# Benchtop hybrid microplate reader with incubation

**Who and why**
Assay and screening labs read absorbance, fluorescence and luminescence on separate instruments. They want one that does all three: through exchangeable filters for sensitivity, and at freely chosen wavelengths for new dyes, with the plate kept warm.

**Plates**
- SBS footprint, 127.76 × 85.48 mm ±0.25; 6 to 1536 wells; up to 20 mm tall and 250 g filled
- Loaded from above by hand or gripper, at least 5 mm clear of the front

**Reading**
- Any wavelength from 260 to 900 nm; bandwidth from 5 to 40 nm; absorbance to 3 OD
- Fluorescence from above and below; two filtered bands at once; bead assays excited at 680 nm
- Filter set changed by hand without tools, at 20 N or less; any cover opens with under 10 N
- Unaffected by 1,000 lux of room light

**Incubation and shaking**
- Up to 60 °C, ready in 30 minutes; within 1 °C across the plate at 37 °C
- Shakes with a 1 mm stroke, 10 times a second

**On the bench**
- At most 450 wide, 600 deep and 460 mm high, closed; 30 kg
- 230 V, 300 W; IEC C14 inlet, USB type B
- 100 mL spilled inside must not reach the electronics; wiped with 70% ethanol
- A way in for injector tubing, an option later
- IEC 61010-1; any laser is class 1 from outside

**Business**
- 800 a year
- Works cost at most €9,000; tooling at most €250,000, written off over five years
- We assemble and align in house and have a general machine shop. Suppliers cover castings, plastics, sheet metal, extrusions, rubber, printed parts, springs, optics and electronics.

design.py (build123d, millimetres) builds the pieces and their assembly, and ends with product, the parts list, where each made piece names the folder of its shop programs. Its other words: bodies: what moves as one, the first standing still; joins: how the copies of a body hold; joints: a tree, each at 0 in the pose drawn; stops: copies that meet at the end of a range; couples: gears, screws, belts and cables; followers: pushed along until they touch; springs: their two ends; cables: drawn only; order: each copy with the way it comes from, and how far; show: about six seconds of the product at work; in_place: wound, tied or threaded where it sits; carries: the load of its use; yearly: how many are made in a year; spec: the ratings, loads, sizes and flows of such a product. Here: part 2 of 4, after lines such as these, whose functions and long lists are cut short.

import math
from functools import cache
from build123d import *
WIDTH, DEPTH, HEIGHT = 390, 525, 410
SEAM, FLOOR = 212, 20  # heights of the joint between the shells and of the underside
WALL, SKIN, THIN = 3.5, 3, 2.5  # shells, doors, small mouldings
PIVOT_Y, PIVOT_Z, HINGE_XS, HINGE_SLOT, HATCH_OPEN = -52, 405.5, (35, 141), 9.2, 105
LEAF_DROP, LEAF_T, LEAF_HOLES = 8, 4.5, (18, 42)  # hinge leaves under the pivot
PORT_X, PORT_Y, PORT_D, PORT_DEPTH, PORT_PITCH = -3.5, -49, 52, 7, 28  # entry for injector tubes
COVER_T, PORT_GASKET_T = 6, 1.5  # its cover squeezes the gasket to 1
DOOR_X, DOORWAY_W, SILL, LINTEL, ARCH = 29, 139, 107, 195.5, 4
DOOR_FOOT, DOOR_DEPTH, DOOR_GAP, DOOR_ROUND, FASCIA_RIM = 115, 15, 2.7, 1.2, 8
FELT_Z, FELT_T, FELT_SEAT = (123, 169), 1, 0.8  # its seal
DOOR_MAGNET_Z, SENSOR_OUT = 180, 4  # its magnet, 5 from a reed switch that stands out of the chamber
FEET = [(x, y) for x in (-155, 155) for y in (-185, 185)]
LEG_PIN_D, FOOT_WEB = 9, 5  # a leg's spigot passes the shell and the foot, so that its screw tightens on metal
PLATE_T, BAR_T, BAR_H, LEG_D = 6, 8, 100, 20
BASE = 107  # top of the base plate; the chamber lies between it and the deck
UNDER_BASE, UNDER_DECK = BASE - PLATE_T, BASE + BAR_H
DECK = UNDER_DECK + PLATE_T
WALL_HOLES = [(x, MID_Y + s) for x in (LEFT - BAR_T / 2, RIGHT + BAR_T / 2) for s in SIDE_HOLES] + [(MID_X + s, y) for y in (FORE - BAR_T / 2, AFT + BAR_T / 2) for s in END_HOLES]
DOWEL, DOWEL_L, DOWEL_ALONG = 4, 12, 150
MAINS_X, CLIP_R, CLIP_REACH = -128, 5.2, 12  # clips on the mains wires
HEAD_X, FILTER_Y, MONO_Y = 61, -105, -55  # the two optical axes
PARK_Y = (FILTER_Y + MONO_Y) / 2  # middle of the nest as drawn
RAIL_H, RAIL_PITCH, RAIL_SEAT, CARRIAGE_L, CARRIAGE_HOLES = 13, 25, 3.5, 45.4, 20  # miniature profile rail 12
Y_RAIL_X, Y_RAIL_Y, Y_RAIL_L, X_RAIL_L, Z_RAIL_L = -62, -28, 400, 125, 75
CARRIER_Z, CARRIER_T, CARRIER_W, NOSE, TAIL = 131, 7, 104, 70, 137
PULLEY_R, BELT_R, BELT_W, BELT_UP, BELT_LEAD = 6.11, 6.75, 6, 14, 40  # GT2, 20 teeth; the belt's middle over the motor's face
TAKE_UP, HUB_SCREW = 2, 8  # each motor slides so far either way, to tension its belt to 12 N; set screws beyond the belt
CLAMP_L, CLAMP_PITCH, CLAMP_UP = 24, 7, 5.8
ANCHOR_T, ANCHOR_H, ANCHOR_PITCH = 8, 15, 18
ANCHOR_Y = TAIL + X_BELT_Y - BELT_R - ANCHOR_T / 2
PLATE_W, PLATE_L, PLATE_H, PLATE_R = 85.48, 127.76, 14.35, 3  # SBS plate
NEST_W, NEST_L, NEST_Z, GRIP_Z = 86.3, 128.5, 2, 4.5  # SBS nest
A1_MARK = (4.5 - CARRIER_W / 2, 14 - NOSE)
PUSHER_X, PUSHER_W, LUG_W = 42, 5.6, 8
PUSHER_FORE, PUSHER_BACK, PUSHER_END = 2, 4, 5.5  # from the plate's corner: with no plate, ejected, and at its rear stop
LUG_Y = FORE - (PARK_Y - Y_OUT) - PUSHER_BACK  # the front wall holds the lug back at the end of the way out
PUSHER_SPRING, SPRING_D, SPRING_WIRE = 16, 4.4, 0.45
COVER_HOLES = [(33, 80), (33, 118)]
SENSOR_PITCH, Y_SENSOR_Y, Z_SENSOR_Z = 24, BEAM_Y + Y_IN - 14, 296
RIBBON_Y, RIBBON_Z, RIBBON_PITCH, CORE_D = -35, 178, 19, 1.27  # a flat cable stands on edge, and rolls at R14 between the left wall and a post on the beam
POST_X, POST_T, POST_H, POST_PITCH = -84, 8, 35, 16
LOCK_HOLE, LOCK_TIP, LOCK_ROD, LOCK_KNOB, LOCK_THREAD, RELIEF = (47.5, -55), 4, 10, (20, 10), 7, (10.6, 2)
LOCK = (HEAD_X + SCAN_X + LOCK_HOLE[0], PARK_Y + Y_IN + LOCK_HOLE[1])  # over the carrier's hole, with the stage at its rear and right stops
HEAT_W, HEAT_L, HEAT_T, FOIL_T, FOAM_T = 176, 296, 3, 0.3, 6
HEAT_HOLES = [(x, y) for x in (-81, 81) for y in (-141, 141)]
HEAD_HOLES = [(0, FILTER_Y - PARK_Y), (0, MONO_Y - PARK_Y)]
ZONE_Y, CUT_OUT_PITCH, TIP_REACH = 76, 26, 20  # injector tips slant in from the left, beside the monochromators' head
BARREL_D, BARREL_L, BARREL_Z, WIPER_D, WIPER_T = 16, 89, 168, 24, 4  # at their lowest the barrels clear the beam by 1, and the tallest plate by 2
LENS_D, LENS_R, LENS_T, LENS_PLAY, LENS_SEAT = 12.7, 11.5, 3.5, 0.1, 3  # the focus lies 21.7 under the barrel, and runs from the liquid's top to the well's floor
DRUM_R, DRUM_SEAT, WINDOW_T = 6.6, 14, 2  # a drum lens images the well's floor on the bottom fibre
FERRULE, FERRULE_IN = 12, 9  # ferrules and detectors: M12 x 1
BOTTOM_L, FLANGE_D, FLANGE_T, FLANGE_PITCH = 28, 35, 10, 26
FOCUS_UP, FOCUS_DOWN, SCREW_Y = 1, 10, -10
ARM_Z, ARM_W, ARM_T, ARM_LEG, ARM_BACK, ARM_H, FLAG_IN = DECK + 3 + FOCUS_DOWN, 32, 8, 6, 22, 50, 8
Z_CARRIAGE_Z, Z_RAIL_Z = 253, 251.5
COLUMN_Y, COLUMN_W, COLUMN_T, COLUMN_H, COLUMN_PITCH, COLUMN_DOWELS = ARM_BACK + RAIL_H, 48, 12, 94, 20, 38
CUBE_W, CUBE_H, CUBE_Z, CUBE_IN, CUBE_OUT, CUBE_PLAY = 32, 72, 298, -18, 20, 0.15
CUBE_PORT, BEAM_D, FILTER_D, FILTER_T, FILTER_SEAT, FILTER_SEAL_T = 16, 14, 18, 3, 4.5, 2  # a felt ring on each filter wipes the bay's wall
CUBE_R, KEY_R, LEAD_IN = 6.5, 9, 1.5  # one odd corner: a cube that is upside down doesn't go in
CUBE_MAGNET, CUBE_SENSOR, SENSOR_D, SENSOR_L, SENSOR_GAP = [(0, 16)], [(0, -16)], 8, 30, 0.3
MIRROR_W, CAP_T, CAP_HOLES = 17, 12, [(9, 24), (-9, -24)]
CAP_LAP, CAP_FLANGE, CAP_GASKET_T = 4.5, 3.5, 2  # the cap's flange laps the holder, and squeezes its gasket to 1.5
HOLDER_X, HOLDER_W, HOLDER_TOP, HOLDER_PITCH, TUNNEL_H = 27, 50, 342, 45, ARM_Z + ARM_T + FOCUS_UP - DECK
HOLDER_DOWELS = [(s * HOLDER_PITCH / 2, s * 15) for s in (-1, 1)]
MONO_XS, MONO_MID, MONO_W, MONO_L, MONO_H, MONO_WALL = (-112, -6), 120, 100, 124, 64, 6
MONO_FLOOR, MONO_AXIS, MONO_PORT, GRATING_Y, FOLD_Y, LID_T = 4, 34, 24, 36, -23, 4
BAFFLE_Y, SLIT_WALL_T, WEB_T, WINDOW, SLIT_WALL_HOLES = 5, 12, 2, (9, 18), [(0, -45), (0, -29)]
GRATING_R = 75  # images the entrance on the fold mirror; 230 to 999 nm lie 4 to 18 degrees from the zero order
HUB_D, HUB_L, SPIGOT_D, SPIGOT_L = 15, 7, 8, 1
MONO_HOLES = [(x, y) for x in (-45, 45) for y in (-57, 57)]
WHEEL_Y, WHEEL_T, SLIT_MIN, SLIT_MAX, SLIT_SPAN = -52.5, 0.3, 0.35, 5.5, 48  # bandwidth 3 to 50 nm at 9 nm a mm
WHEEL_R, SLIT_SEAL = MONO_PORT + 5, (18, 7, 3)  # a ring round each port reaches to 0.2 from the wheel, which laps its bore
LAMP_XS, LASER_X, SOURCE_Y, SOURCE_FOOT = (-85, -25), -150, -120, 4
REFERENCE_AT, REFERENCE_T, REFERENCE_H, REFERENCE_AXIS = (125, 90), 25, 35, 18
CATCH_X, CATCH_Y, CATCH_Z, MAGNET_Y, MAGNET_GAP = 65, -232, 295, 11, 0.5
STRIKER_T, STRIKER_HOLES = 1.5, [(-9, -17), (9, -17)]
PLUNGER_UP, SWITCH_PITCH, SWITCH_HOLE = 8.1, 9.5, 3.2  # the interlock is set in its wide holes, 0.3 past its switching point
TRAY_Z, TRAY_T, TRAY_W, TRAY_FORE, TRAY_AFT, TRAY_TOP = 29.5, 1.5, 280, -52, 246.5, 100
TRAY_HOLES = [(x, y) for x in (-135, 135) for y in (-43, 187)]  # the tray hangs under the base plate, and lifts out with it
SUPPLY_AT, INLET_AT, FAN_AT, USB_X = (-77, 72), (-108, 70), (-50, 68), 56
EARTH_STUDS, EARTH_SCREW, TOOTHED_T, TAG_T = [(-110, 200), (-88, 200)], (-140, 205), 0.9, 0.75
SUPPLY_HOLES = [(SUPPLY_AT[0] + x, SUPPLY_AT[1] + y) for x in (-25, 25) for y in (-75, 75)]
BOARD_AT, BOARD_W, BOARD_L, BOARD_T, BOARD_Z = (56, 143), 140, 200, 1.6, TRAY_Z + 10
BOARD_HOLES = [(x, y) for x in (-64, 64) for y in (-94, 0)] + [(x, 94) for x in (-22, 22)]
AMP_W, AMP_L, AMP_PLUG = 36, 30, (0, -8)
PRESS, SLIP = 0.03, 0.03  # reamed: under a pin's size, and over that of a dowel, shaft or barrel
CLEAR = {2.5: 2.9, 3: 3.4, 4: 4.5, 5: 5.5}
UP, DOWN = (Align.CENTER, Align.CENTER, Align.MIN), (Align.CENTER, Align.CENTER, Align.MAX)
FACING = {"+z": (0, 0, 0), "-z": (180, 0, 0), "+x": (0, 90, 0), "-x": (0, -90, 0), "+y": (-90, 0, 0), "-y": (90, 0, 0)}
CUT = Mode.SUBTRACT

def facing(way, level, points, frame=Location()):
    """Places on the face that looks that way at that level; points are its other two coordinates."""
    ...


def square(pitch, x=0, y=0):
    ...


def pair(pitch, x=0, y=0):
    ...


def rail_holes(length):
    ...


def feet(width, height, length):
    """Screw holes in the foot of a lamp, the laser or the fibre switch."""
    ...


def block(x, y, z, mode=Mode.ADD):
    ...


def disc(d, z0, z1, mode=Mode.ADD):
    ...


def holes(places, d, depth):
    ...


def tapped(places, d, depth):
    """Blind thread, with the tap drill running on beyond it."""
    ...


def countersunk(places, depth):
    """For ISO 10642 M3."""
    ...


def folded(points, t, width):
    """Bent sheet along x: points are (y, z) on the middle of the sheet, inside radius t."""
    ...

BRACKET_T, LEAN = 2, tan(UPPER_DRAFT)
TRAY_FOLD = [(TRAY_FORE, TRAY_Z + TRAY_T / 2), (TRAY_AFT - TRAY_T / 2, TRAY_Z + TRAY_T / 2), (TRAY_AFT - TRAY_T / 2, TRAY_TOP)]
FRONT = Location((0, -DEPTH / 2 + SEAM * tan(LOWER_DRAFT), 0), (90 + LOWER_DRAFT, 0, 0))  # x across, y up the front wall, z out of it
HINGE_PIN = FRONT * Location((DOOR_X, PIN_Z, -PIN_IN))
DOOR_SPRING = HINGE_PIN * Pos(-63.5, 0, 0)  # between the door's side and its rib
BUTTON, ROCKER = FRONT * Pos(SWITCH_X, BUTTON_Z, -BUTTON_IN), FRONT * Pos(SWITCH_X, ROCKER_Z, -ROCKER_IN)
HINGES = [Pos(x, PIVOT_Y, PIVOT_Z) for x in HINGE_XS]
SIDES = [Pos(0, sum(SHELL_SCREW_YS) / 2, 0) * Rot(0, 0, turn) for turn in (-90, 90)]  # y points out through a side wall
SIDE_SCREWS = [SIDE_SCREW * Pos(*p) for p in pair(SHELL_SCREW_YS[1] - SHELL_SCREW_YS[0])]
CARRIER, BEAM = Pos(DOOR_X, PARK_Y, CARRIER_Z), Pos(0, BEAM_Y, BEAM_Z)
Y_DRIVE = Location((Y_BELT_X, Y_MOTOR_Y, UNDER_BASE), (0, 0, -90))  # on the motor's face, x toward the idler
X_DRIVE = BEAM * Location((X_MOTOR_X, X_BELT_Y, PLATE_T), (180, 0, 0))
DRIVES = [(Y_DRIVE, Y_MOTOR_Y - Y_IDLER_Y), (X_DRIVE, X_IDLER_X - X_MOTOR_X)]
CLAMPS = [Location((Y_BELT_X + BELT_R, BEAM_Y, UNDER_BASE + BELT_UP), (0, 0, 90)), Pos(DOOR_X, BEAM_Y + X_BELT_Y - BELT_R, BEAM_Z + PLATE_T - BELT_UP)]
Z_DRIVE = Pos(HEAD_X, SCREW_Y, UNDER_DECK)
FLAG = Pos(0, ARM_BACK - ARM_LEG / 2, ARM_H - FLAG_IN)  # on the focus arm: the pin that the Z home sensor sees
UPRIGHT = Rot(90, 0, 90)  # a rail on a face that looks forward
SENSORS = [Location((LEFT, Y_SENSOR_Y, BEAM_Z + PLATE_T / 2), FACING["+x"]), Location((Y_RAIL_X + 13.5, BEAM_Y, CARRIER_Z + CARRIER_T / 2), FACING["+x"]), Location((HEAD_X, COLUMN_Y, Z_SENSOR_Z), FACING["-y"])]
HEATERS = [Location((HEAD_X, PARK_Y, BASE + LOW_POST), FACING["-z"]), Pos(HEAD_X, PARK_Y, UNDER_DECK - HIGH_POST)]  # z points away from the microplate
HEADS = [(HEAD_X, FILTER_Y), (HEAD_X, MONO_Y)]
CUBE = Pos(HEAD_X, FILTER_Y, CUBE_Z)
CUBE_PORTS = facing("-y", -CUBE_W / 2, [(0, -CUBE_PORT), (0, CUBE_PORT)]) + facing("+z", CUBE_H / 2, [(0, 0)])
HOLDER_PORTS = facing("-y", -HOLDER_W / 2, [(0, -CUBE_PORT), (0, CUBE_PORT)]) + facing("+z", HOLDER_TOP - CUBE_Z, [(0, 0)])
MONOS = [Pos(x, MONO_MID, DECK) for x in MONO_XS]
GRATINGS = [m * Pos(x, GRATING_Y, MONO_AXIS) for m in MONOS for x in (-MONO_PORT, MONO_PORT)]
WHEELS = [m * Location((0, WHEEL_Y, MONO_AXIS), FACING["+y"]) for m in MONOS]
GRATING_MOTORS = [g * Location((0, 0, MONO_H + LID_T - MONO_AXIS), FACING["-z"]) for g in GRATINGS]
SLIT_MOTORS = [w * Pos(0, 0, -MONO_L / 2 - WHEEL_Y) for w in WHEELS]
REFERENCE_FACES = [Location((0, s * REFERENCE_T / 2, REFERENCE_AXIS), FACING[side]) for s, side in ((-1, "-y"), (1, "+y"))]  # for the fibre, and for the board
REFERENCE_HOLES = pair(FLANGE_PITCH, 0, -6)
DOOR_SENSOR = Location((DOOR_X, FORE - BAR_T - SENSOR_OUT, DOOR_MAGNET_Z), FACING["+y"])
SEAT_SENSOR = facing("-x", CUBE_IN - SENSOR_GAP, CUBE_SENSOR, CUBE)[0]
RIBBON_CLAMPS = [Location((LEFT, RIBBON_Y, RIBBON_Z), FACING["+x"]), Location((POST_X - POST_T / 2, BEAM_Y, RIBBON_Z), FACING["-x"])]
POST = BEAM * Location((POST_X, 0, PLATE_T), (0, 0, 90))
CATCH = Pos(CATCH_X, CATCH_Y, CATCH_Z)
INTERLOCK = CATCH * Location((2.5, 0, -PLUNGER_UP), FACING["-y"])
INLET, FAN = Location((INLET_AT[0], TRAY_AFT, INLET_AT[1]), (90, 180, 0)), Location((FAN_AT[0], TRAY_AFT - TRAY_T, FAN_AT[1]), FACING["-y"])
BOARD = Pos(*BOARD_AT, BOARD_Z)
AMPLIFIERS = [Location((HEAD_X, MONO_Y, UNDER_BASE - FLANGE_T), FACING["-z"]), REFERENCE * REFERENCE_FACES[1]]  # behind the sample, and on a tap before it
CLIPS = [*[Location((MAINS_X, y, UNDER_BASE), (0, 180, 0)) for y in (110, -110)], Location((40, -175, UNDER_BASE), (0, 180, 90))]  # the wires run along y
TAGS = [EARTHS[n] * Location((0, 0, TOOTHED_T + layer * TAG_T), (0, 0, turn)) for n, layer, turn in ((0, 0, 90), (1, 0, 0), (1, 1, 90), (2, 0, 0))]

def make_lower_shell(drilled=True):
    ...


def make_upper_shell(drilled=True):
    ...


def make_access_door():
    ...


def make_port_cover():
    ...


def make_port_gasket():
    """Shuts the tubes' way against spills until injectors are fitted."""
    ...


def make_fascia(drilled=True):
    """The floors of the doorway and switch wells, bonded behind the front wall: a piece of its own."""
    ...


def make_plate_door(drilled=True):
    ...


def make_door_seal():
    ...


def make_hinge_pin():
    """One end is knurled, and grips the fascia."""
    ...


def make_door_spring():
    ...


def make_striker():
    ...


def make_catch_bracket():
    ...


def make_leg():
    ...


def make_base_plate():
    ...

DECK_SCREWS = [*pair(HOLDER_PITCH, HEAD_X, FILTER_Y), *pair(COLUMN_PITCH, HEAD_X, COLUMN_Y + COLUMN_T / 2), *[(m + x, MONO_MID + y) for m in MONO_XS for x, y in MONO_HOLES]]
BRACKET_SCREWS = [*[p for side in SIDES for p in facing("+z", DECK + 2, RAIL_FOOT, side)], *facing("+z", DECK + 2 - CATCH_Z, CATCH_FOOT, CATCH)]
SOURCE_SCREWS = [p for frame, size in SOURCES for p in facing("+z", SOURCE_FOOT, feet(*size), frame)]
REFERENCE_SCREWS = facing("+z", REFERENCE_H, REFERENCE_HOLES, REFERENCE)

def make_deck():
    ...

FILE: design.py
def make_carrier():
    half, end, spring_end = CARRIER_W / 2, ANCHOR_Y + ANCHOR_T / 2, LUG_Y + LUG_W + PUSHER_SPRING
    with BuildPart() as carrier:
        with BuildSketch() as outline:  # the tab on the left is the flag for X home
            Polygon((-half, -NOSE), (half, -NOSE), (half, TAIL), (16, end), (-16, end), (-half, TAIL + 8), (-half - 10, TAIL + 8), (-half - 10, TAIL - 8), (-half, TAIL - 8), align=None)
            fillet(outline.vertices().sort_by(Axis.Y)[:2], 4)
            fillet(outline.vertices().filter_by(lambda v: abs(v.X + half) < 0.1 and v.Y > NOSE), 6)
            RectangleRounded(NEST_W - 8, NEST_L - 10, 6, mode=CUT)
            with Locations((-10, 95)):
                RectangleRounded(62, 40, 8, mode=CUT)
        extrude(amount=CARRIER_T)
        with BuildSketch(Plane.XY.offset(NEST_Z)):  # SBS nest, with relieved corners
            Rectangle(NEST_W, NEST_L)
            with GridLocations(NEST_W - 3, NEST_L - 3, 2, 2):
                Circle(4)
        extrude(amount=CARRIER_T, mode=CUT)
        with BuildSketch(Plane.XY.offset(NEST_Z)) as groove:  # for the pusher, its lug and its spring
            with Locations((PUSHER_X, NEST_L / 2 - 12)):
                Rectangle(PUSHER_W + 0.4, spring_end - NEST_L / 2 + 12, align=(Align.CENTER, Align.MIN))
            with Locations((PUSHER_X, LUG_Y - PUSHER_FORE)):
                Rectangle(20, PUSHER_FORE + LUG_W + PUSHER_END, align=Align.MIN)
            fillet(groove.vertices().filter_by(lambda v: v.Y < spring_end - 1), 2.1)
            with Locations((PUSHER_X, spring_end - 2.25)):
                SlotOverall(11, 4.5)
        extrude(amount=CARRIER_T, mode=CUT)
        with BuildSketch(Plane.XY.offset(CARRIER_T - 1)):  # lead-in
            Rectangle(NEST_W, NEST_L)
        extrude(amount=1, taper=-45, mode=CUT)
        block((-half, half), (-20, 20), (GRIP_Z, CARRIER_T), CUT)  # gaps for fingers or a gripper
        with Locations((*A1_MARK, CARRIER_T)):  # marks the corner of well A1
            Cone(0, 1, 1, align=DOWN, mode=CUT)
        holes(facing("+z", CARRIER_T, COVER_HOLES), 3, CARRIER_T)
        holes(facing("+z", CARRIER_T, [LOCK_HOLE]), LOCK_TIP + 0.5, CARRIER_T)
        countersunk(facing("-z", 0, square(CARRIAGE_HOLES, 0, TAIL) + pair(ANCHOR_PITCH, 0, ANCHOR_Y)), CARRIER_T)
    return carrier.part


SEATED = ((PLATE_W - NEST_W) / 2, (PLATE_L - NEST_L) / 2)  # the microplate against the left and front walls
BEVEL = sum(SEATED) + (PLATE_W + PLATE_L) / 2 - PLATE_R * (2 - math.sqrt(2))  # x + y where the pusher meets its corner


def make_pusher():
    x0, x1, tip = PUSHER_X - PUSHER_W / 2, PUSHER_X + PUSHER_W / 2, CARRIER_W / 2 + 8
    with BuildPart() as pusher:
        with BuildSketch() as outline:
            Polygon((x0, BEVEL - x0), (x1 - 1, BEVEL - x1 + 1), (x1, BEVEL - x1 + 1), (x1, LUG_Y), (tip, LUG_Y), (tip, LUG_Y + LUG_W), (x0, LUG_Y + LUG_W), align=None)
            fillet(outline.vertices().filter_by(lambda v: abs(v.X - x1) + abs(v.Y - LUG_Y) < 0.1), 2.1)
        extrude(amount=CARRIER_T - NEST_Z - 0.2)
    return pusher.part


def make_pusher_spring():
    with BuildPart() as spring:
        disc(SPRING_D, 0, PUSHER_SPRING)
        Hole(SPRING_D / 2 - SPRING_WIRE)
    return spring.part


def make_pusher_cover():
    with BuildPart() as cover:
        with BuildSketch(), Locations((40, 99)):
            RectangleRounded(23, 56, 2)
        extrude(amount=1)
        holes(facing("+z", 1, COVER_HOLES), CLEAR[3], 1)
    return cover.part


def make_belt_anchor():
    with BuildPart() as anchor:
        Box(ANCHOR_PITCH + 8, ANCHOR_T, ANCHOR_H, align=UP)
        holes(facing("-z", 0, pair(ANCHOR_PITCH)), 3, ANCHOR_H)
        holes(facing("+y", ANCHOR_T / 2, pair(CLAMP_PITCH, 0, RAIL_H + PLATE_T - BELT_UP + CLAMP_UP)), 3, ANCHOR_T)
    return anchor.part


# Incubator: a plate with two zones over the microplate, and one under it
def make_heated_plate():
    with BuildPart() as plate:
        with BuildSketch():
            RectangleRounded(HEAT_W, HEAT_L, 5)
            SlotCenterPoint((-TIP_REACH / 2, HEAD_HOLES[1][1]), (3 - TIP_REACH, HEAD_HOLES[1][1]), 6, mode=CUT)
            SlotCenterPoint((HEAT_W / 2, LOCK[1] - PARK_Y), (LOCK[0] - HEAD_X, LOCK[1] - PARK_Y), LOCK_ROD + 2, mode=CUT)
        extrude(amount=-HEAT_T)
        holes(facing("+z", 0, HEAD_HOLES), BARREL_D + 2, HEAT_T)
        holes(facing("+z", 0, pair(CUT_OUT_PITCH)), 3, HEAT_T)
        countersunk(facing("-z", -HEAT_T, HEAT_HOLES), HEAT_T)
    return plate.part


def make_insulation():
    with BuildPart() as foam:
        with BuildSketch():
            RectangleRounded(HEAT_W - 26, HEAT_L - 8, 5)
            with Locations(HEAD_HOLES[0], (0, ZONE_Y), (0, -ZONE_Y)):
                Circle(10, mode=CUT)
            with Locations((-8, HEAD_HOLES[1][1])):
                RectangleRounded(TIP_REACH + 16, 20, 9, mode=CUT)
            RectangleRounded(CUT_OUT_PITCH + 12, 12, 2, mode=CUT)
        extrude(amount=FOAM_T)
    return foam.part


# Read heads and filter optics
def make_objective():
    with BuildPart() as barrel:
        disc(BARREL_D, 0, BARREL_L)
        chamfer(barrel.edges().filter_by(GeomType.CIRCLE), 0.4)
        Hole((FERRULE - 1) / 2)
        disc(LENS_D + LENS_PLAY, 0, LENS_SEAT, CUT)
        disc(FERRULE, BARREL_L - FERRULE_IN, BARREL_L, CUT)
    return barrel.part


def make_bottom_head():
    with BuildPart() as barrel:
        disc(FLANGE_D, -FLANGE_T, 0)
        disc(BARREL_D, 0, BOTTOM_L)
        chamfer(barrel.edges().sort_by(Axis.Z)[-1], 0.4)
        Hole((FERRULE - 1) / 2)
        disc(LENS_D + LENS_PLAY, BOTTOM_L - DRUM_SEAT, BOTTOM_L, CUT)
        disc(FERRULE, -FLANGE_T, FERRULE_IN - FLANGE_T, CUT)
        holes(facing("+z", 0, pair(FLANGE_PITCH)), CLEAR[3], FLANGE_T)
    return barrel.part


def make_wiper():
    """Keeps light and spills out of the gap round a barrel."""
    return ring(WIPER_D, BARREL_D - 2, WIPER_T)


def make_focus_arm():
    with BuildPart() as arm:
        block((-ARM_W / 2, ARM_W / 2), (FILTER_Y - 15, ARM_BACK), (0, ARM_T))
        block((-ARM_W / 2, ARM_W / 2), (ARM_BACK - ARM_LEG, ARM_BACK), (0, ARM_H))
        holes(facing("+z", ARM_T, [(0, FILTER_Y), (0, MONO_Y)]), BARREL_D + SLIP, ARM_T)
        holes(facing("+x", ARM_W / 2, [(FILTER_Y, ARM_T / 2), (MONO_Y, ARM_T / 2)]), 3, ARM_W / 2)
        holes([Pos(0, SCREW_Y, ARM_T)], 10.4, ARM_T)
        holes(facing("+z", ARM_T, pair(16, 0, SCREW_Y)), 3, ARM_T)
        holes(facing("+y", ARM_BACK, square(CARRIAGE_HOLES, 0, Z_CARRIAGE_Z - ARM_Z)), CLEAR[3], ARM_LEG)
        holes([FLAG * Pos(0, 0, FLAG_IN)], 3 - PRESS, FLAG_IN + 2)
    return arm.part


def make_focus_column():
    with BuildPart() as column:
        Box(COLUMN_W, COLUMN_T, COLUMN_H, align=UP)
        holes(facing("-y", -COLUMN_T / 2, [(0, Z_RAIL_Z - DECK + s) for s in rail_holes(Z_RAIL_L)] + pair(SENSOR_PITCH, 0, Z_SENSOR_Z - DECK)), 3, COLUMN_T)
        tapped(facing("-z", 0, pair(COLUMN_PITCH)), 4, 9)
        holes(facing("-z", 0, pair(COLUMN_DOWELS)), DOWEL - PRESS, 8)
    return column.part


def cube_outline(grow):
    x, y = CUBE_W / 2 + grow, CUBE_H / 2 + grow
    with BuildSketch() as outline:
        Rectangle(2 * x, 2 * y)
        fillet(outline.vertices().sort_by_distance((x, -y))[0], KEY_R)
        fillet([outline.vertices().sort_by_distance(p)[0] for p in ((x, y), (-x, y), (-x, -y))], CUBE_R)
    return outline.sketch


def make_cube_holder(chamfered=True):
    foot = DECK - CUBE_Z
    with BuildPart() as holder:
        block((-HOLDER_X, HOLDER_X), (-HOLDER_W / 2, HOLDER_W / 2), (foot, HOLDER_TOP - CUBE_Z))
        block((-ARM_W / 2 - 2, ARM_W / 2 + 2), (-HOLDER_W, HOLDER_W), (foot, foot + TUNNEL_H), CUT)  # tunnel for the focus arm
        with BuildSketch(Plane.YZ.offset(CUBE_IN)):
            add(cube_outline(CUBE_PLAY))
        extrude(amount=HOLDER_X - CUBE_IN, mode=CUT)
        if chamfered:
            chamfer(holder.faces().sort_by(Axis.X)[-1].inner_wires()[0].edges(), LEAD_IN)
        holes(facing("+x", CUBE_IN, CUBE_MAGNET), 6.1, 3.1)
        holes(facing("+x", CUBE_IN, CUBE_SENSOR), SENSOR_D, HOLDER_X + CUBE_IN)
        disc(BARREL_D + 1, foot, 0, CUT)
        disc(WIPER_D + 0.5, foot, foot + TUNNEL_H + WIPER_T, CUT)
        holes(HOLDER_PORTS, FERRULE, 12)
        tapped(facing("-z", foot, pair(HOLDER_PITCH)), 4, 9)
        holes(facing("-z", foot, HOLDER_DOWELS), DOWEL - PRESS, 8)
    return holder.part


def make_filter_cube(chamfered=True):
    with BuildPart() as cube:
        with BuildSketch(Plane.YZ.offset(CUBE_IN)):
            add(cube_outline(0))
        extrude(amount=CUBE_OUT - CUBE_IN)
        if chamfered:
            chamfer(cube.faces().sort_by(Axis.X)[0].edges(), LEAD_IN)
        with BuildSketch(Plane.YZ.offset(-MIRROR_W / 2)):  # each mirror lies on the lower flank of a slot
            with Locations(*[Location((0, z), -45) * Pos(0, 3.25) for z in (-CUBE_PORT, CUBE_PORT)]):
                SlotCenterToCenter(22, 6.5)
        extrude(amount=CUBE_OUT + MIRROR_W / 2, mode=CUT)
        Hole(BEAM_D / 2)
        holes(CUBE_PORTS[:2], BEAM_D, CUBE_W / 2)
        holes(CUBE_PORTS, FILTER_D + 0.2, FILTER_SEAT)
        holes(facing("-x", CUBE_IN, CUBE_MAGNET), 6.1, 3.1)
        tapped(facing("+x", CUBE_OUT, CAP_HOLES), 3, 9)
    return cube.part


def ring(d, bore, t):
    with BuildPart() as part:
        disc(d, 0, t)
        Hole(bore / 2)
    return part.part


def make_filter_seal():
    """Light reaches a port only through its filter."""
    return ring(FILTER_D + 0.2, FERRULE, FILTER_SEAL_T)


def make_cube_cap():
    with BuildPart() as cap:
        with BuildSketch():
            add(cube_outline(-0.2))
        extrude(amount=CAP_T - CAP_FLANGE)
        with BuildSketch(Plane.XY.offset(CAP_T)):
            RectangleRounded(CUBE_W + 2 * CAP_LAP, CUBE_H + 2 * CAP_LAP, 8)
        extrude(amount=-CAP_FLANGE)
        with BuildSketch(Plane.XY.offset(CAP_T)):
            SlotOverall(40, 8, rotation=90)
        extrude(amount=18)
        holes(facing("+z", CAP_T, CAP_HOLES), CLEAR[3], CAP_T)
    return cap.part


def make_cube_gasket():
    with BuildPart() as gasket:
        with BuildSketch():
            RectangleRounded(CUBE_W + 2 * CAP_LAP, CUBE_H + 2 * CAP_LAP, 8)
            RectangleRounded(CUBE_W, CUBE_H, CUBE_R, mode=CUT)
        extrude(amount=-CAP_GASKET_T)
    return gasket.part


def make_reference_block():
    with BuildPart() as part:
        Box(AMP_W, REFERENCE_T, REFERENCE_H, align=UP)
        holes(REFERENCE_FACES[:1], FERRULE, REFERENCE_T)
        tapped([REFERENCE_FACES[1] * Pos(*p) for p in pair(FLANGE_PITCH)], 3, 8)
        holes(facing("+z", REFERENCE_H, REFERENCE_HOLES), CLEAR[4], REFERENCE_H)
    return part.part


# Monochromators: entrance, grating, narrow mirror as the middle slit, grating, exit
def make_monochromator_housing():
    with BuildPart() as housing:
        Box(MONO_W, MONO_L, MONO_H, align=UP)
        with BuildSketch(Plane.XY.offset(MONO_FLOOR)) as room:
            Rectangle(MONO_W - 2 * MONO_WALL, MONO_L - 2 * MONO_WALL)
            with Locations((0, BAFFLE_Y)):  # baffle between the gratings; the slit wall carries it on to the wheel
                Rectangle(8, MONO_L, align=(Align.CENTER, Align.MIN), mode=CUT)
            fillet(room.vertices().filter_by(lambda v: abs(v.Y) > 20), 9)
        extrude(amount=MONO_H, mode=CUT)
        for points, d in ((pair(2 * MONO_PORT, 0, MONO_AXIS), FERRULE), ([(0, MONO_AXIS)], 22.2), (square(23, 0, MONO_AXIS), CLEAR[2.5])):
            holes(facing("-y", -MONO_L / 2, points), d, MONO_WALL)
        tapped(facing("+z", MONO_H, MONO_HOLES) + facing("-z", 0, MONO_HOLES), 4, 10)
        countersunk(facing("-z", 0, SLIT_WALL_HOLES), MONO_FLOOR)
    return housing.part


def make_slit_wall():
    """Parts the two stages from floor to lid. What the first grating sends through the window meets the fold mirror or the black face round it."""
    front, height = WHEEL_Y + 1.5, (MONO_FLOOR, MONO_H - 0.1)
    with BuildPart() as wall:
        block((-SLIT_WALL_T / 2, SLIT_WALL_T / 2), (front, FOLD_Y), height)
        block((-WEB_T / 2, WEB_T / 2), (FOLD_Y, BAFFLE_Y - 0.1), height)
        with BuildSketch(Plane.YZ):
            with Locations((FOLD_Y + WINDOW[0] / 2, MONO_AXIS)):
                RectangleRounded(*WINDOW, 3.2)
            with Locations((front, MONO_AXIS)):  # round the wheel's hub and shaft
                RectangleRounded(20, HUB_D + 1.2, 3.2)
        extrude(amount=SLIT_WALL_T, both=True, mode=CUT)
        tapped(facing("-z", MONO_FLOOR, SLIT_WALL_HOLES), 3, 8)
    return wall.part


def make_slit_seal():
    return ring(*SLIT_SEAL)


def make_monochromator_lid():
    with BuildPart() as lid:
        with BuildSketch():
            RectangleRounded(MONO_W + 2, MONO_L + 2, 2)
        extrude(amount=LID_T)
        motors = pair(2 * MONO_PORT, 0, GRATING_Y)
        for points, d in ((MONO_HOLES, CLEAR[4]), (motors, 22.2), ([p for m in motors for p in square(23, *m)], CLEAR[2.5])):
            holes(facing("+z", LID_T, points), d, LID_T)
    return lid.part


def make_grating_mount():
    """The grating's face lies on the motor's axis."""
    with BuildPart() as mount:
        with BuildSketch(Plane.YZ) as section:
            Polygon((6, -12.5), (12, -12.5), (12, 28), (-7, 28), (-7, 16), (6, 16), align=None)
            fillet(section.vertices().filter_by(lambda v: (v.X, v.Y) == (6, 16)), 3.2)
        extrude(amount=7, both=True)
        holes([Pos(0, 0, 28)], 5 + SLIP, 13)
        holes(facing("-y", -7, [(0, 22)]), 3, 7)
    return mount.part


def make_slit_wheel():
    """Opposite tapered slits set entrance and exit together: one pair is open, two have a filter against the second order."""
    with BuildSketch() as slit:
        with BuildLine():
            widths = ((-SLIT_SPAN / 2, SLIT_MIN), (0, (3 * SLIT_MIN + SLIT_MAX) / 4), (SLIT_SPAN / 2, SLIT_MAX))
            inner, outer = [[Vector(MONO_PORT + s * w / 2, 0).rotate(Axis.Z, a) for a, w in widths] for s in (-1, 1)]
            ThreePointArc(*inner)
            ThreePointArc(*outer)
            Line(inner[0], outer[0])
            Line(inner[2], outer[2])
        make_face()
    with BuildPart() as wheel:
        with BuildSketch():
            Circle(WHEEL_R)
            Circle(SPIGOT_D / 2 + 0.1, mode=CUT)
            with PolarLocations(0, 6):
                add(slit.sketch, mode=CUT)
        extrude(amount=-WHEEL_T)
    return wheel.part


def make_wheel_hub():
    with BuildPart() as hub:
        disc(HUB_D, 0, HUB_L)
        disc(SPIGOT_D, -SPIGOT_L, 0)
        Hole((5 + SLIP) / 2)
        holes(facing("-y", -HUB_D / 2, [(0, HUB_L / 2)]), 3, HUB_D / 2)
    return hub.part


# Electronics
def make_tray():
    with BuildPart() as tray:
        add(folded(TRAY_FOLD, TRAY_T, TRAY_W))
        for points, d in ((TRAY_HOLES + SUPPLY_HOLES, CLEAR[4]), (EARTH_STUDS, 4), ([(BOARD_AT[0] + u, BOARD_AT[1] + v) for u, v in BOARD_HOLES], 4.2)):
            holes(facing("+z", TRAY_Z + TRAY_T, points), d, TRAY_T)
        with BuildSketch(Plane.XZ.offset(-TRAY_AFT)):
            with Locations(INLET_AT):
                Rectangle(27.5, 32)  # IEC 60320 C14 with fuse
            with Locations((USB_X, BOARD_Z + 7.5)):
                RectangleRounded(14, 13, 1)  # USB type B
            with Locations(*square(50, *FAN_AT)):
                Circle(5.2 / 2)
            for k in range(-4, 5):  # fan grille
                with Locations((FAN_AT[0] + 6 * k, FAN_AT[1])):
                    SlotOverall(2 * math.sqrt(27**2 - (6 * k) ** 2), 4, rotation=90)
        extrude(amount=TRAY_T, mode=CUT)
    return tray.part


def make_splash_guard():
    """Roofs the supply's terminals, under the Y motor."""
    with BuildPart() as guard:
        with BuildSketch():
            RectangleRounded(115, 90, 3)
        extrude(amount=0.5)
    return guard.part


def bare_board(width, length, screws):
    with BuildPart() as board:
        with BuildSketch():
            Rectangle(width, length)
        extrude(amount=BOARD_T)
        holes(facing("+z", BOARD_T, screws), 3.2, BOARD_T)
    return board.part


def make_main_board():
    return bare_board(BOARD_W, BOARD_L, BOARD_HOLES)


def make_amplifier_board():
    return bare_board(AMP_W, AMP_L, pair(FLANGE_PITCH))


# Bought parts, drawn to the outer and mounting sizes of their data sheets
@cache
def screw(standard, d, length):
    with BuildPart() as part:
        disc(d, -length, 0)
        if standard == "ISO4762":
            disc({2: 3.8, 2.5: 4.5, 3: 5.5, 4: 7, 5: 8.5}[d], 0, d)
        elif standard == "ISO10642":
            Cone(d / 2, 1.12 * d, 0.62 * d, align=DOWN)
        elif standard != "ISO4026":
            disc(1.9 * d, 0, (0.55 if standard == "ISO7380" else 0.8) * d)
            fillet(part.edges().sort_by(Axis.Z)[-1], 0.45 * d)
        with BuildSketch(part.faces().sort_by(Axis.Z)[-1]):
            RegularPolygon((0.25 if standard == "ISO4026" else 0.33) * d, 6, major_radius=False)
        extrude(amount=-0.45 * d, mode=CUT)
    return part.part


@cache
def turned(*steps, bore=0):
    """A round part from steps of (diameter, from, to)."""
    with BuildPart() as part:
        for step in steps:
            disc(*step)
        if bore:
            Hole(bore / 2)
    return part.part


@cache
def slab(x, y, z):
    with BuildPart() as part:
        Box(x, y, z, align=UP)
    return part.part


def hexagon(flats, height, bore, stud=0):
    """A nut, or a spacer with a stud on top."""
    with BuildPart() as part:
        with BuildSketch():
            RegularPolygon(flats / 2, 6, major_radius=False)
        extrude(amount=height)
        disc(bore, 0, min(height, 8), CUT)
        if stud:
            disc(bore, height, height + stud)
    return part.part


def foot():
    with BuildPart() as part:
        Cone(13, 15, FLOOR, align=DOWN)
        Hole(LEG_PIN_D / 2 + 0.1)
        disc(16, -FLOOR, -FOOT_WEB - 0.6, CUT)
    return part.part


def thumb_screw():
    with BuildPart() as part:
        disc(3, -6, 0)
        disc(9, 0, 3)
        with PolarLocations(4.7, 18):
            Cylinder(0.5, 3, align=UP, mode=CUT)
        block((-5, 5), (-0.5, 0.5), (1.6, 3), CUT)
    return part.part


def rail(length):
    with BuildPart() as part:
        Box(length, 12, 8, align=UP)
        for s in (-1, 1):  # ball tracks
            with Locations((0, 6 * s, 5)):
                Box(length, 2, 2, mode=CUT)
        places = facing("+z", 8, [(s, 0) for s in rail_holes(length)])
        holes(places, 3.5, 8)
        holes(places, 6, 8 - RAIL_SEAT)
    return part.part


def carriage():
    with BuildPart() as part:
        block((-16.2, 16.2), (-13.5, 13.5), (3, RAIL_H))
        block((-CARRIAGE_L / 2, CARRIAGE_L / 2), (-13, 13), (3, RAIL_H - 0.5))
        Box(CARRIAGE_L, 12.1, 8.05, align=UP, mode=CUT)
        for s in (-1, 1):
            with Locations((0, 6 * s, 5)):
                Box(CARRIAGE_L, 1.9, 1.9)
        holes(facing("+z", RAIL_H, square(CARRIAGE_HOLES)), 3, 3.5)
    return part.part


@cache
def stepper(side, length, pitch, thread, deep, shaft):
    with BuildPart() as part:
        Box(side, side, length, align=DOWN)
        chamfer(part.edges().filter_by(Axis.Z), 4.5 if side > 28 else 2.5)
        disc(22, 0, 2)
        disc(shaft + 0.1, -20, 2, CUT)
        disc(shaft + 3, -20, -16, CUT)
        holes(facing("+z", 0, square(pitch)), thread, deep)
    return part.part


@cache
def rotor(d, length, flat=0):
    with BuildPart() as part:
        disc(d, -17, length)
        disc(d + 2.9, -19.95, -16.05)
        if flat:
            block((d / 2 - 0.5, d), (-d, d), (length - flat, length), CUT)
    return part.part


def pulley():
    with BuildPart() as part:
        disc(2 * PULLEY_R, -3.5, 3.5)
        with PolarLocations(PULLEY_R - 0.15, 20):
            Cylinder(0.6, 7, mode=CUT)
        disc(16, -4.5, -3.5)
        disc(16, 3.5, 11.5)
        Hole(2.5)
        holes(facing("+x", 8, [(0, HUB_SCREW)]) + facing("+y", 8, [(0, HUB_SCREW)]), 3, 8)
    return part.part


def belt(centres):
    with BuildPart() as part:  # its teeth and its two ends in the clamp are left out
        with BuildSketch(), Locations((centres / 2, 0)):
            SlotCenterToCenter(centres, 2 * BELT_R)
            SlotCenterToCenter(centres, 2 * PULLEY_R, mode=CUT)
        extrude(amount=BELT_W / 2, both=True)
    return part.part


def belt_clamp():
    with BuildPart() as part:
        block((-CLAMP_L / 2, CLAMP_L / 2), (0, 3), (-BELT_W / 2 - 0.5, CLAMP_UP + 2.7))
        block((-CLAMP_L, CLAMP_L), (0, 0.55), (-BELT_W, BELT_W / 2 + 0.2), CUT)
        holes(facing("+y", 3, pair(CLAMP_PITCH, 0, CLAMP_UP)), CLEAR[3], 3)
    return part.part


def lead_nut():
    with BuildPart() as part:
        add(turned((22, 0, 3.5), (10.2, -10, 5), bore=8))
        with PolarLocations(8, 4):
            Cylinder(1.75, 3.5, align=UP, mode=CUT)
    return part.part


def home_sensor():
    with BuildPart() as part:
        Box(SENSOR_PITCH + 6, 7, 3, align=UP)
        Box(17, 7, 20, align=UP)
        block((-4.5, 4.5), (-4, 4), (5, 20), CUT)
        holes(facing("+z", 3, pair(SENSOR_PITCH)), 3.2, 3)
    return part.part

def microplate():
    with BuildPart() as part:
        with BuildSketch():
            RectangleRounded(PLATE_W, PLATE_L, PLATE_R)
        extrude(amount=2.41)
        with BuildSketch():
            RectangleRounded(PLATE_W - 3.6, PLATE_L - 3.6, 2)
        extrude(amount=PLATE_H)
        Box(PLATE_W - 6, PLATE_L - 6, 2.4, align=UP, mode=CUT)
        with Locations((0, 0, PLATE_H)), GridLocations(9, 9, 8, 12):  # wells 96
            Cylinder(3.3, 10.9, align=DOWN, mode=CUT)
    return part.part


def heater_foil():
    with BuildPart() as part:  # its etched track is left out
        block((-74, 74), (7, HEAT_L / 2 - 5), (0, FOIL_T))
        with BuildSketch(), Locations(HEAD_HOLES[1]):
            SlotOverall(2 * TIP_REACH + 4, 22)
        extrude(amount=FOIL_T, mode=CUT)
    return part.part


def lens():
    with BuildPart() as part:
        disc(LENS_D, 0, LENS_T)
        with Locations((0, 0, LENS_T - LENS_R)):
            Sphere(LENS_R, mode=Mode.INTERSECT)
    return part.part


def drum_lens():
    with BuildPart() as part:
        Sphere(DRUM_R)
        Cylinder(LENS_D / 2, 3 * DRUM_R, mode=Mode.INTERSECT)
    return part.part


def order_filter():
    with BuildPart() as part:
        with BuildSketch(Plane.XZ), Locations((MONO_PORT, 0.5)):
            Rectangle(8, 1)
        revolve(axis=Axis.Z, revolution_arc=SLIT_SPAN + 8)
    return Rot(0, 0, -SLIT_SPAN / 2 - 4) * part.part


def cut_out():
    with BuildPart() as part:
        Box(CUT_OUT_PITCH + 8, 8, 1, align=UP)
        Box(18, 8, 4, align=UP)
        holes(facing("+z", 1, pair(CUT_OUT_PITCH)), CLEAR[3], 1)
    return part.part


def grommet(d, leads, lead_d):
    with BuildPart() as part:
        add(turned((d, -PLATE_T, 0), (d + 4, 0, 2), (d + 1.5, -PLATE_T - 2, -PLATE_T)))
        holes(facing("+z", 2, leads), lead_d, PLATE_T + 4)
    return part.part


def p_clip():
    with BuildPart() as part:
        block((0, CLIP_REACH + 5), (-5, 5), (0, 2.4))
        with Locations(Location((0, 0, CLIP_R), FACING["+y"])):
            Cylinder(CLIP_R, 10)
            Cylinder(4, 10, mode=CUT)
        holes([Pos(CLIP_REACH, 0, 2.4)], 4.4, 2.4)
    return part.part


def ribbon_clamp():
    with BuildPart() as part:
        Box(RIBBON_PITCH + 7, 10, 3.5, align=UP)
        Box(10, 10, CORE_D, align=UP, mode=CUT)
        holes(facing("+z", 3.5, pair(RIBBON_PITCH)), 3.2, 3.5)
    return part.part


def ring_terminal():
    with BuildPart() as part:
        block((0, 8), (-1.4, 1.4), (0, TAG_T))
        disc(8, 0, TAG_T)
        Hole(2.15)
        with Locations(Location((7, 0, 1.65), FACING["+x"])):
            Cylinder(2.15, 10, align=UP)
    return part.part


def grating():
    with BuildPart() as part:
        block((-12.5, 12.5), (-2.2, 6), (-12.5, 12.5))
        with Locations(Location((0, -GRATING_R, 0), (0, 0, -90))):
            Sphere(GRATING_R, mode=CUT)
    return part.part


def light_source(width, height, length, sockets=None):
    with BuildPart() as part:
        Box(width, length, height, align=UP)
        chamfer(part.edges().filter_by(Axis.Y).group_by(Axis.Z)[-1], 2)
        Box(width, length + 24, SOURCE_FOOT, align=UP)
        with Locations(*sockets or facing("+y", length / 2, [(0, height / 2)])):  # fibre sockets
            Cylinder(6, 12, align=UP)
        holes(facing("+z", SOURCE_FOOT, feet(width, height, length)), CLEAR[4], SOURCE_FOOT)
    return part.part


def hinge_leaf(way):
    """way: 1 on the shell, with the pin and a dog; -1 on the door, with the friction band and the slot in which the dog stops it."""
    foot, join = -LEAF_DROP - LEAF_T, Mode.ADD if way > 0 else CUT
    arm = ((-3, 0), (-3, foot), (3, foot), (3, 0)) if way > 0 else ((2, -2.5), (-3, -1.5), (-12, -LEAF_DROP), (-12, foot), (-7, foot))
    with BuildPart() as part:
        with BuildSketch(Plane.YZ.offset(0.05 * way)):
            Circle(3.5)
            Polygon(*arm, align=None)
        extrude(amount=3.95 * way, dir=(1, 0, 0))
        block((-4, 4), sorted((0 if way > 0 else -10, (LEAF_HOLES[1] + 4.5) * way)), (foot, -LEAF_DROP))
        with BuildSketch(Plane.YZ.offset(0.05)):
            start, end = (-20, 50) if way > 0 else (-22, 50 + HATCH_OPEN)
            Polygon((0, 0), *[Vector(8, 0).rotate(Axis.Z, start + (end - start) * k / 3) for k in range(4)], align=None)
            Circle(3.5 if way > 0 else 3.6, mode=Mode.INTERSECT)
        extrude(amount=-2.5 if way > 0 else -2.6, mode=join)
        with Locations(Rot(0, 90, 0)):
            Cylinder(1.5, 8, mode=join)
        holes(facing("+z", -LEAF_DROP, [(0, y * way) for y in LEAF_HOLES]), 3.2, LEAF_T)
    return part.part


def interlock_case():
    with BuildPart() as part:
        block((-9.9, 9.9), (-2.9, 7.3), (0, 6.4))
        for x in (-8, 0.8, 8):
            block((x - 0.25, x + 0.25), (-9.3, -2.9), (1.6, 4.8))
        holes(facing("+z", 6.4, pair(SWITCH_PITCH)), 2.35, 6.4)
        holes(facing("+y", 7.3, [(-2.5, 3.2)]), 2.1, 3.4)
    return part.part


def rocker_case():
    with BuildPart() as part:
        Box(24, 15, 2, align=UP)
        fillet(part.edges().filter_by(Axis.Z), 1)
        Box(22, 12.8, 13, align=DOWN)
        for s in (-1, 1):  # snap wedges
            block(sorted((11 * s, 11.6 * s)), (-3, 3), (-THIN - 2, -THIN))
        with Locations((0, 0, -13)), GridLocations(14, 7, 2, 2):  # tabs: in and out for each pole
            Box(4.8, 0.8, 7.5, align=DOWN)
        block((-10, 10), (-5.7, 5.7), (-5, 2), CUT)
        with Locations(Location((0, 0, 1), FACING["-y"])):
            Cylinder(0.65, 12.6, mode=CUT)
    return part.part


def rocker():
    with BuildPart() as part:
        with BuildSketch(Plane.XZ):
            Circle(9.7)
            Polygon((0, 1.3), (-9.7, 3), (-9.7, -2), (9.7, -2), (9.7, 3), align=None, mode=Mode.INTERSECT)
        extrude(amount=5.5, both=True)
        with Locations(Rot(90, 0, 0)):
            Cylinder(0.6, 12.5)
        block((-2.8, -1.2), (-4, 4), (0.8, 3), CUT)
    return part.part


def supply():
    with BuildPart() as part:
        Box(115, 215, 30, align=UP)
        block((-32, 55), (90.5, 107.5), (17, 30), CUT)  # terminals
        holes([Pos(0, -69.5, 30)], 60, 1)  # fan
        holes(facing("-z", 0, [(x - SUPPLY_AT[0], y - SUPPLY_AT[1]) for x, y in SUPPLY_HOLES]), 4, 4)
    return part.part


def inlet():
    with BuildPart() as part:
        Box(31, 36, 3, align=UP)
        Box(27.3, 31.8, 24, align=DOWN)
        for s in (-1, 1):
            block(sorted((13.6 * s, 14.2 * s)), (-4, 4), (-TRAY_T - 2, -TRAY_T))
        block((-12, 12), (-3, 13), (-14, 3), CUT)
        for x, y in ((-7, 3), (7, 3), (0, 7)):  # pins, which end in the tabs
            block((x - 1, x + 1), (y - 2, y + 2), (-32, 0))
    return part.part


def fan_frame():
    with BuildPart() as part:
        with BuildSketch():
            RectangleRounded(60, 60, 4)
            Circle(28.5, mode=CUT)
        extrude(amount=25)
        disc(31, 0, 3)
        disc(3, 3, 15)
        disc(5, 12, 15)
        with PolarLocations(22, 3):
            Box(15, 3.5, 3, align=UP)
        holes(facing("+z", 25, square(50)), 4.3, 25)
    return part.part


def fan_rotor():
    with BuildPart() as part:
        add(turned((31, 3.4, 24.5)))
        with PolarLocations(21, 7), Locations(Location((0, 0, 14), (40, 0, 0))):
            Box(12.5, 17, 1)
        disc(3.1, 3, 15, CUT)
        disc(5.2, 11.9, 15.1, CUT)
    return part.part


# Screws by their job: standard, diameter, length, places
def on_rail(frame, length):
    return facing("+z", RAIL_SEAT, [(s, 0) for s in rail_holes(length)], frame)


Y_RAIL, X_RAIL, Z_RAIL = Location((Y_RAIL_X, Y_RAIL_Y, BASE), (0, 0, 90)), BEAM * Location((HEAD_X, 0, 0), FACING["-z"]), Pos(HEAD_X, COLUMN_Y, Z_RAIL_Z) * UPRIGHT
ARM = Pos(HEAD_X, 0, ARM_Z)
SCREWS = {
    "Foot screw": ("ISO4762", 5, 12, facing("-z", FLOOR - FOOT_WEB - 1.2, FEET)),
    "Base screw": ("ISO4762", 5, 16, facing("+z", BASE, FEET)),
    "Wall screw": ("ISO4762", 4, 14, facing("-z", UNDER_BASE, WALL_HOLES)),
    "Deck screw": ("ISO4762", 4, 14, facing("+z", DECK, WALL_HOLES)),
    "Optics screw": ("ISO4762", 4, 12, facing("-z", UNDER_DECK, DECK_SCREWS)),
    "Source screw": ("ISO4762", 4, 10, SOURCE_SCREWS),
    "Reference screw": ("ISO4762", 4, 40, REFERENCE_SCREWS),
    "Amplifier screw": ("ISO4762", 3, 8, facing("+z", BOARD_T, pair(FLANGE_PITCH), AMPLIFIERS[1])),
    "Bracket screw": ("ISO7380", 4, 8, BRACKET_SCREWS),
    "Shell screw": ("ISO7380", 4, 10, [side * p * Pos(0, 0, 1) for side in SIDES for p in SIDE_SCREWS]),
    "Y rail screw": ("ISO4762", 3, 8, on_rail(Y_RAIL, Y_RAIL_L)),
    "X rail screw": ("ISO4762", 3, 8, on_rail(X_RAIL, X_RAIL_L)),
    "Z rail screw": ("ISO4762", 3, 8, on_rail(Z_RAIL, Z_RAIL_L)),
    "Y motor screw": ("ISO7380", 3, 10, facing("+z", PLATE_T + 0.5, square(31), Y_DRIVE)),
    "X motor screw": ("ISO7380", 3, 10, facing("+z", PLATE_T + 0.5, square(31), X_DRIVE)),
    "Z motor screw": ("ISO4762", 3, 10, facing("+z", PLATE_T, square(31), Z_DRIVE)),
    "Pulley set screw": ("ISO4026", 3, 5, [p for drive, _ in DRIVES for side, top in (("+x", 7), ("+y", 7.5)) for p in facing(side, top, [(0, BELT_UP + HUB_SCREW)], drive)]),
    "Saddle screw": ("ISO4762", 3, 40, facing("+z", PLATE_T, square(CARRIAGE_HOLES, Y_RAIL_X), BEAM)),
    "Post screw": ("ISO4762", 3, 40, facing("+z", POST_H, pair(POST_PITCH), POST)),
    "Ribbon screw": ("ISO7380", 3, 8, [p for clamp in RIBBON_CLAMPS for p in facing("+z", 3.5, pair(RIBBON_PITCH), clamp)]),
    "Clamp screw": ("ISO7380", 3, 8, [p for clamp in CLAMPS for p in facing("+y", 3, pair(CLAMP_PITCH, 0, CLAMP_UP), clamp)]),
    "Carrier screw": ("ISO10642", 3, 10, facing("-z", 0, square(CARRIAGE_HOLES, 0, TAIL), CARRIER)),
    "Anchor screw": ("ISO10642", 3, 12, facing("-z", 0, pair(ANCHOR_PITCH, 0, ANCHOR_Y), CARRIER)),
    "Cover screw": ("ISO7380", 3, 8, facing("+z", CARRIER_T + 1, COVER_HOLES, CARRIER)),
    "Sensor screw": ("ISO4762", 3, 8, [p for sensor in SENSORS for p in facing("+z", 3, pair(SENSOR_PITCH), sensor)]),
    "Heater screw": ("ISO10642", 3, 10, [p for heater in HEATERS for p in facing("-z", -HEAT_T, HEAT_HOLES, heater)]),
    "Cut-out screw": ("ISO4762", 3, 4, [p for heater in HEATERS for p in facing("+z", 1, pair(CUT_OUT_PITCH), heater)]),
    "Bottom head screw": ("ISO4762", 3, 16, facing("-z", UNDER_BASE - FLANGE_T, pair(FLANGE_PITCH, *HEADS[0])) + facing("+z", BOARD_T, pair(FLANGE_PITCH), AMPLIFIERS[0])),
    "Arm screw": ("ISO4762", 3, 10, facing("-y", ARM_BACK - ARM_LEG - 0.8, square(CARRIAGE_HOLES, HEAD_X, Z_CARRIAGE_Z))),
    "Nut screw": ("ISO4762", 3, 8, facing("+z", ARM_T + 3.5, pair(16, 0, SCREW_Y), ARM)),
    "Objective set screw": ("ISO4026", 3, 6, facing("+x", BARREL_D / 2 + 6, [(FILTER_Y, ARM_T / 2), (MONO_Y, ARM_T / 2)], ARM)),
    "Cap screw": ("ISO4762", 3, 20, facing("+x", CUBE_OUT + CAP_T, CAP_HOLES, CUBE)),
    "Lid screw": ("ISO4762", 4, 12, [p for m in MONOS for p in facing("+z", MONO_H + LID_T, MONO_HOLES, m)]),
    "Slit wall screw": ("ISO10642", 3, 10, [p for m in MONOS for p in facing("-z", 0, SLIT_WALL_HOLES, m)]),
    "Grating motor screw": ("ISO4762", 2.5, 8, [p for m in GRATING_MOTORS for p in facing("+z", LID_T, square(23), m)]),
    "Slit motor screw": ("ISO4762", 2.5, 8, [p for m in SLIT_MOTORS for p in facing("+z", MONO_WALL, square(23), m)]),
    "Grating set screw": ("ISO4026", 3, 4, [p for g in GRATINGS for p in facing("-y", -6, [(0, 22)], g)]),
    "Hub set screw": ("ISO4026", 3, 4, [p for w in WHEELS for p in facing("-y", -6.5, [(0, HUB_L / 2)], w)]),
    "Interlock screw": ("ISO4762", 2, 12, facing("+z", 6.4, pair(SWITCH_PITCH), INTERLOCK)),
    "Clip screw": ("ISO7380", 4, 8, [clip * Pos(CLIP_REACH, 0, 2.4) for clip in CLIPS]),
    "Earth screw": ("ISO7380", 4, 6, [TAGS[3] * Pos(0, 0, TAG_T)]),
    "Hinge screw": ("TAPPING", 2.9, 13, [p for way in (1, -1) for h in HINGES for p in facing("-z", -LEAF_DROP - LEAF_T, [(0, y * way) for y in LEAF_HOLES], h)]),
    "Striker screw": ("TAPPING", 2.9, 13, facing("-z", 0, STRIKER_HOLES, CATCH)),
    "Tray screw": ("ISO7380", 4, 8, facing("-z", TRAY_Z, TRAY_HOLES)),
    "Fan screw": ("TAPPING", 4.8, 9.5, facing("-z", -TRAY_T, square(50), FAN)),
    "Supply screw": ("ISO7380", 4, 5, facing("-z", TRAY_Z, SUPPLY_HOLES)),
    "Board screw": ("ISO7380", 3, 8, facing("+z", BOARD_T, BOARD_HOLES, BOARD)),
}
DRY = ("Foot", "Shell", "Heater", "Interlock", "Clip", "Earth", "Hinge", "Striker", "Ribbon", "Tray", "Fan", "Supply", "Board")  # near plastics or in the earth path; the rest get thread lock


def screws(name):
    return [place * screw(*SCREWS[name][:3]) for place in SCREWS[name][3]]


def washers(name, d, t, bore):
    return [place * Pos(0, 0, -t) * turned((d, 0, t), bore=bore) for place in SCREWS[name][3]]


def at(places, part):
    return [place * part for place in places]


TIPPED = ROCKER * Location((0, 0, 1), (0, -10, 0))  # the rocker, switched on
if __name__ == "__main__":
    assembly = Compound(children=[
        Location() * make_lower_shell(),  # Lower shell-1
        Location() * make_upper_shell(),  # Upper shell-1
        Location() * make_access_door(),  # Access door-1
        Pos(PORT_X, PORT_Y, HEIGHT - COVER_T) * make_port_cover(),  # Port cover-1
        Pos(PORT_X, PORT_Y, HEIGHT - COVER_T) * make_port_gasket(),  # Port gasket-1
        *at(facing("+z", HEIGHT - COVER_T + 2, pair(PORT_PITCH, PORT_X, PORT_Y)), thumb_screw()),  # Thumb screw
        *at(facing("+z", HEIGHT - PORT_DEPTH, pair(PORT_PITCH, PORT_X, PORT_Y)), turned((4, -4, 0), bore=3)),  # Insert
        *at(HINGES, hinge_leaf(1)),  # Hinge shell leaf
        *at(HINGES, hinge_leaf(-1)),  # Hinge door leaf
        CATCH * make_striker(),  # Striker-1
        CATCH * make_catch_bracket(),  # Catch bracket-1
        CATCH * Pos(0, MAGNET_Y, -3 - MAGNET_GAP) * turned((6, 0, 3)),  # Catch magnet-1
        INTERLOCK * interlock_case(),  # Interlock switch-1
        INTERLOCK * Location((-2.5, PLUNGER_UP, 3.2), FACING["+y"]) * turned((2, -3.9, 0)),  # Interlock plunger-1
        *at(facing("-z", -BRACKET_T, pair(SWITCH_PITCH), INTERLOCK), turned((5, 0, 0.3), bore=2.2)),  # Interlock washer
        *at(facing("-z", -BRACKET_T - 0.3, pair(SWITCH_PITCH), INTERLOCK), hexagon(4, 1.6, 2)),  # Interlock nut
        FRONT * make_fascia(),  # Fascia-1
        FRONT * make_plate_door(),  # Plate door-1
        FRONT * Pos(0, 0, -DOOR_DEPTH - FELT_SEAT) * make_door_seal(),  # Door seal-1
        FRONT * Pos(DOOR_X, DOOR_MAGNET_Z, 0.6 - DOOR_DEPTH) * turned((4, 0, 2)),  # Door magnet-1
        DOOR_SENSOR * turned((SENSOR_D, 0, SENSOR_L)),  # Door sensor-1
        SEAT_SENSOR * turned((SENSOR_D, 0, SENSOR_L)),  # Cube sensor-1
        *at([DOOR_SENSOR * Pos(0, 0, SENSOR_OUT + BAR_T), SEAT_SENSOR * Pos(0, 0, HOLDER_X + CUBE_IN - SENSOR_GAP)], hexagon(13, 4, SENSOR_D)),  # Sensor nut
        HINGE_PIN * Rot(0, 90, 0) * make_hinge_pin(),  # Hinge pin-1
        *at([HINGE_PIN * Rot(0, 90 * s, 0) * Pos(0, 0, DOORWAY_W / 2 - DOOR_GAP) for s in (-1, 1)], turned((6, 0, 2.3), bore=3.2)),  # Hinge spacer
        DOOR_SPRING * make_door_spring(),  # Door spring-1
        BUTTON * (turned((22, 0, 2), (19, -15, 0), (16, -28, -15)) - turned((14.2, -3.1, 2))),  # Button body-1
        BUTTON * (turned((14, -0.5, 6)) - turned((5, 2, 5), (3, 5, 6))),  # Button-1
        BUTTON * turned((5, 2, 5), (3, 5, 6.2)),  # Button lamp-1
        BUTTON * Pos(0, 0, -THIN - 3) * hexagon(22, 3, 19),  # Button nut-1
        ROCKER * rocker_case(),  # Power switch-1
        TIPPED * rocker(),  # Rocker-1
        TIPPED * Pos(-2, 0, 0.8) * slab(1.6, 8, 1),  # Rocker lamp-1
        *at(facing("+z", FLOOR, FEET), foot()),  # Foot
        *at(facing("+z", FLOOR + WALL, FEET), make_leg()),  # Leg
        Pos(0, 0, BASE) * make_base_plate(),  # Base plate-1
        Pos(0, 0, DECK) * make_deck(),  # Deck-1
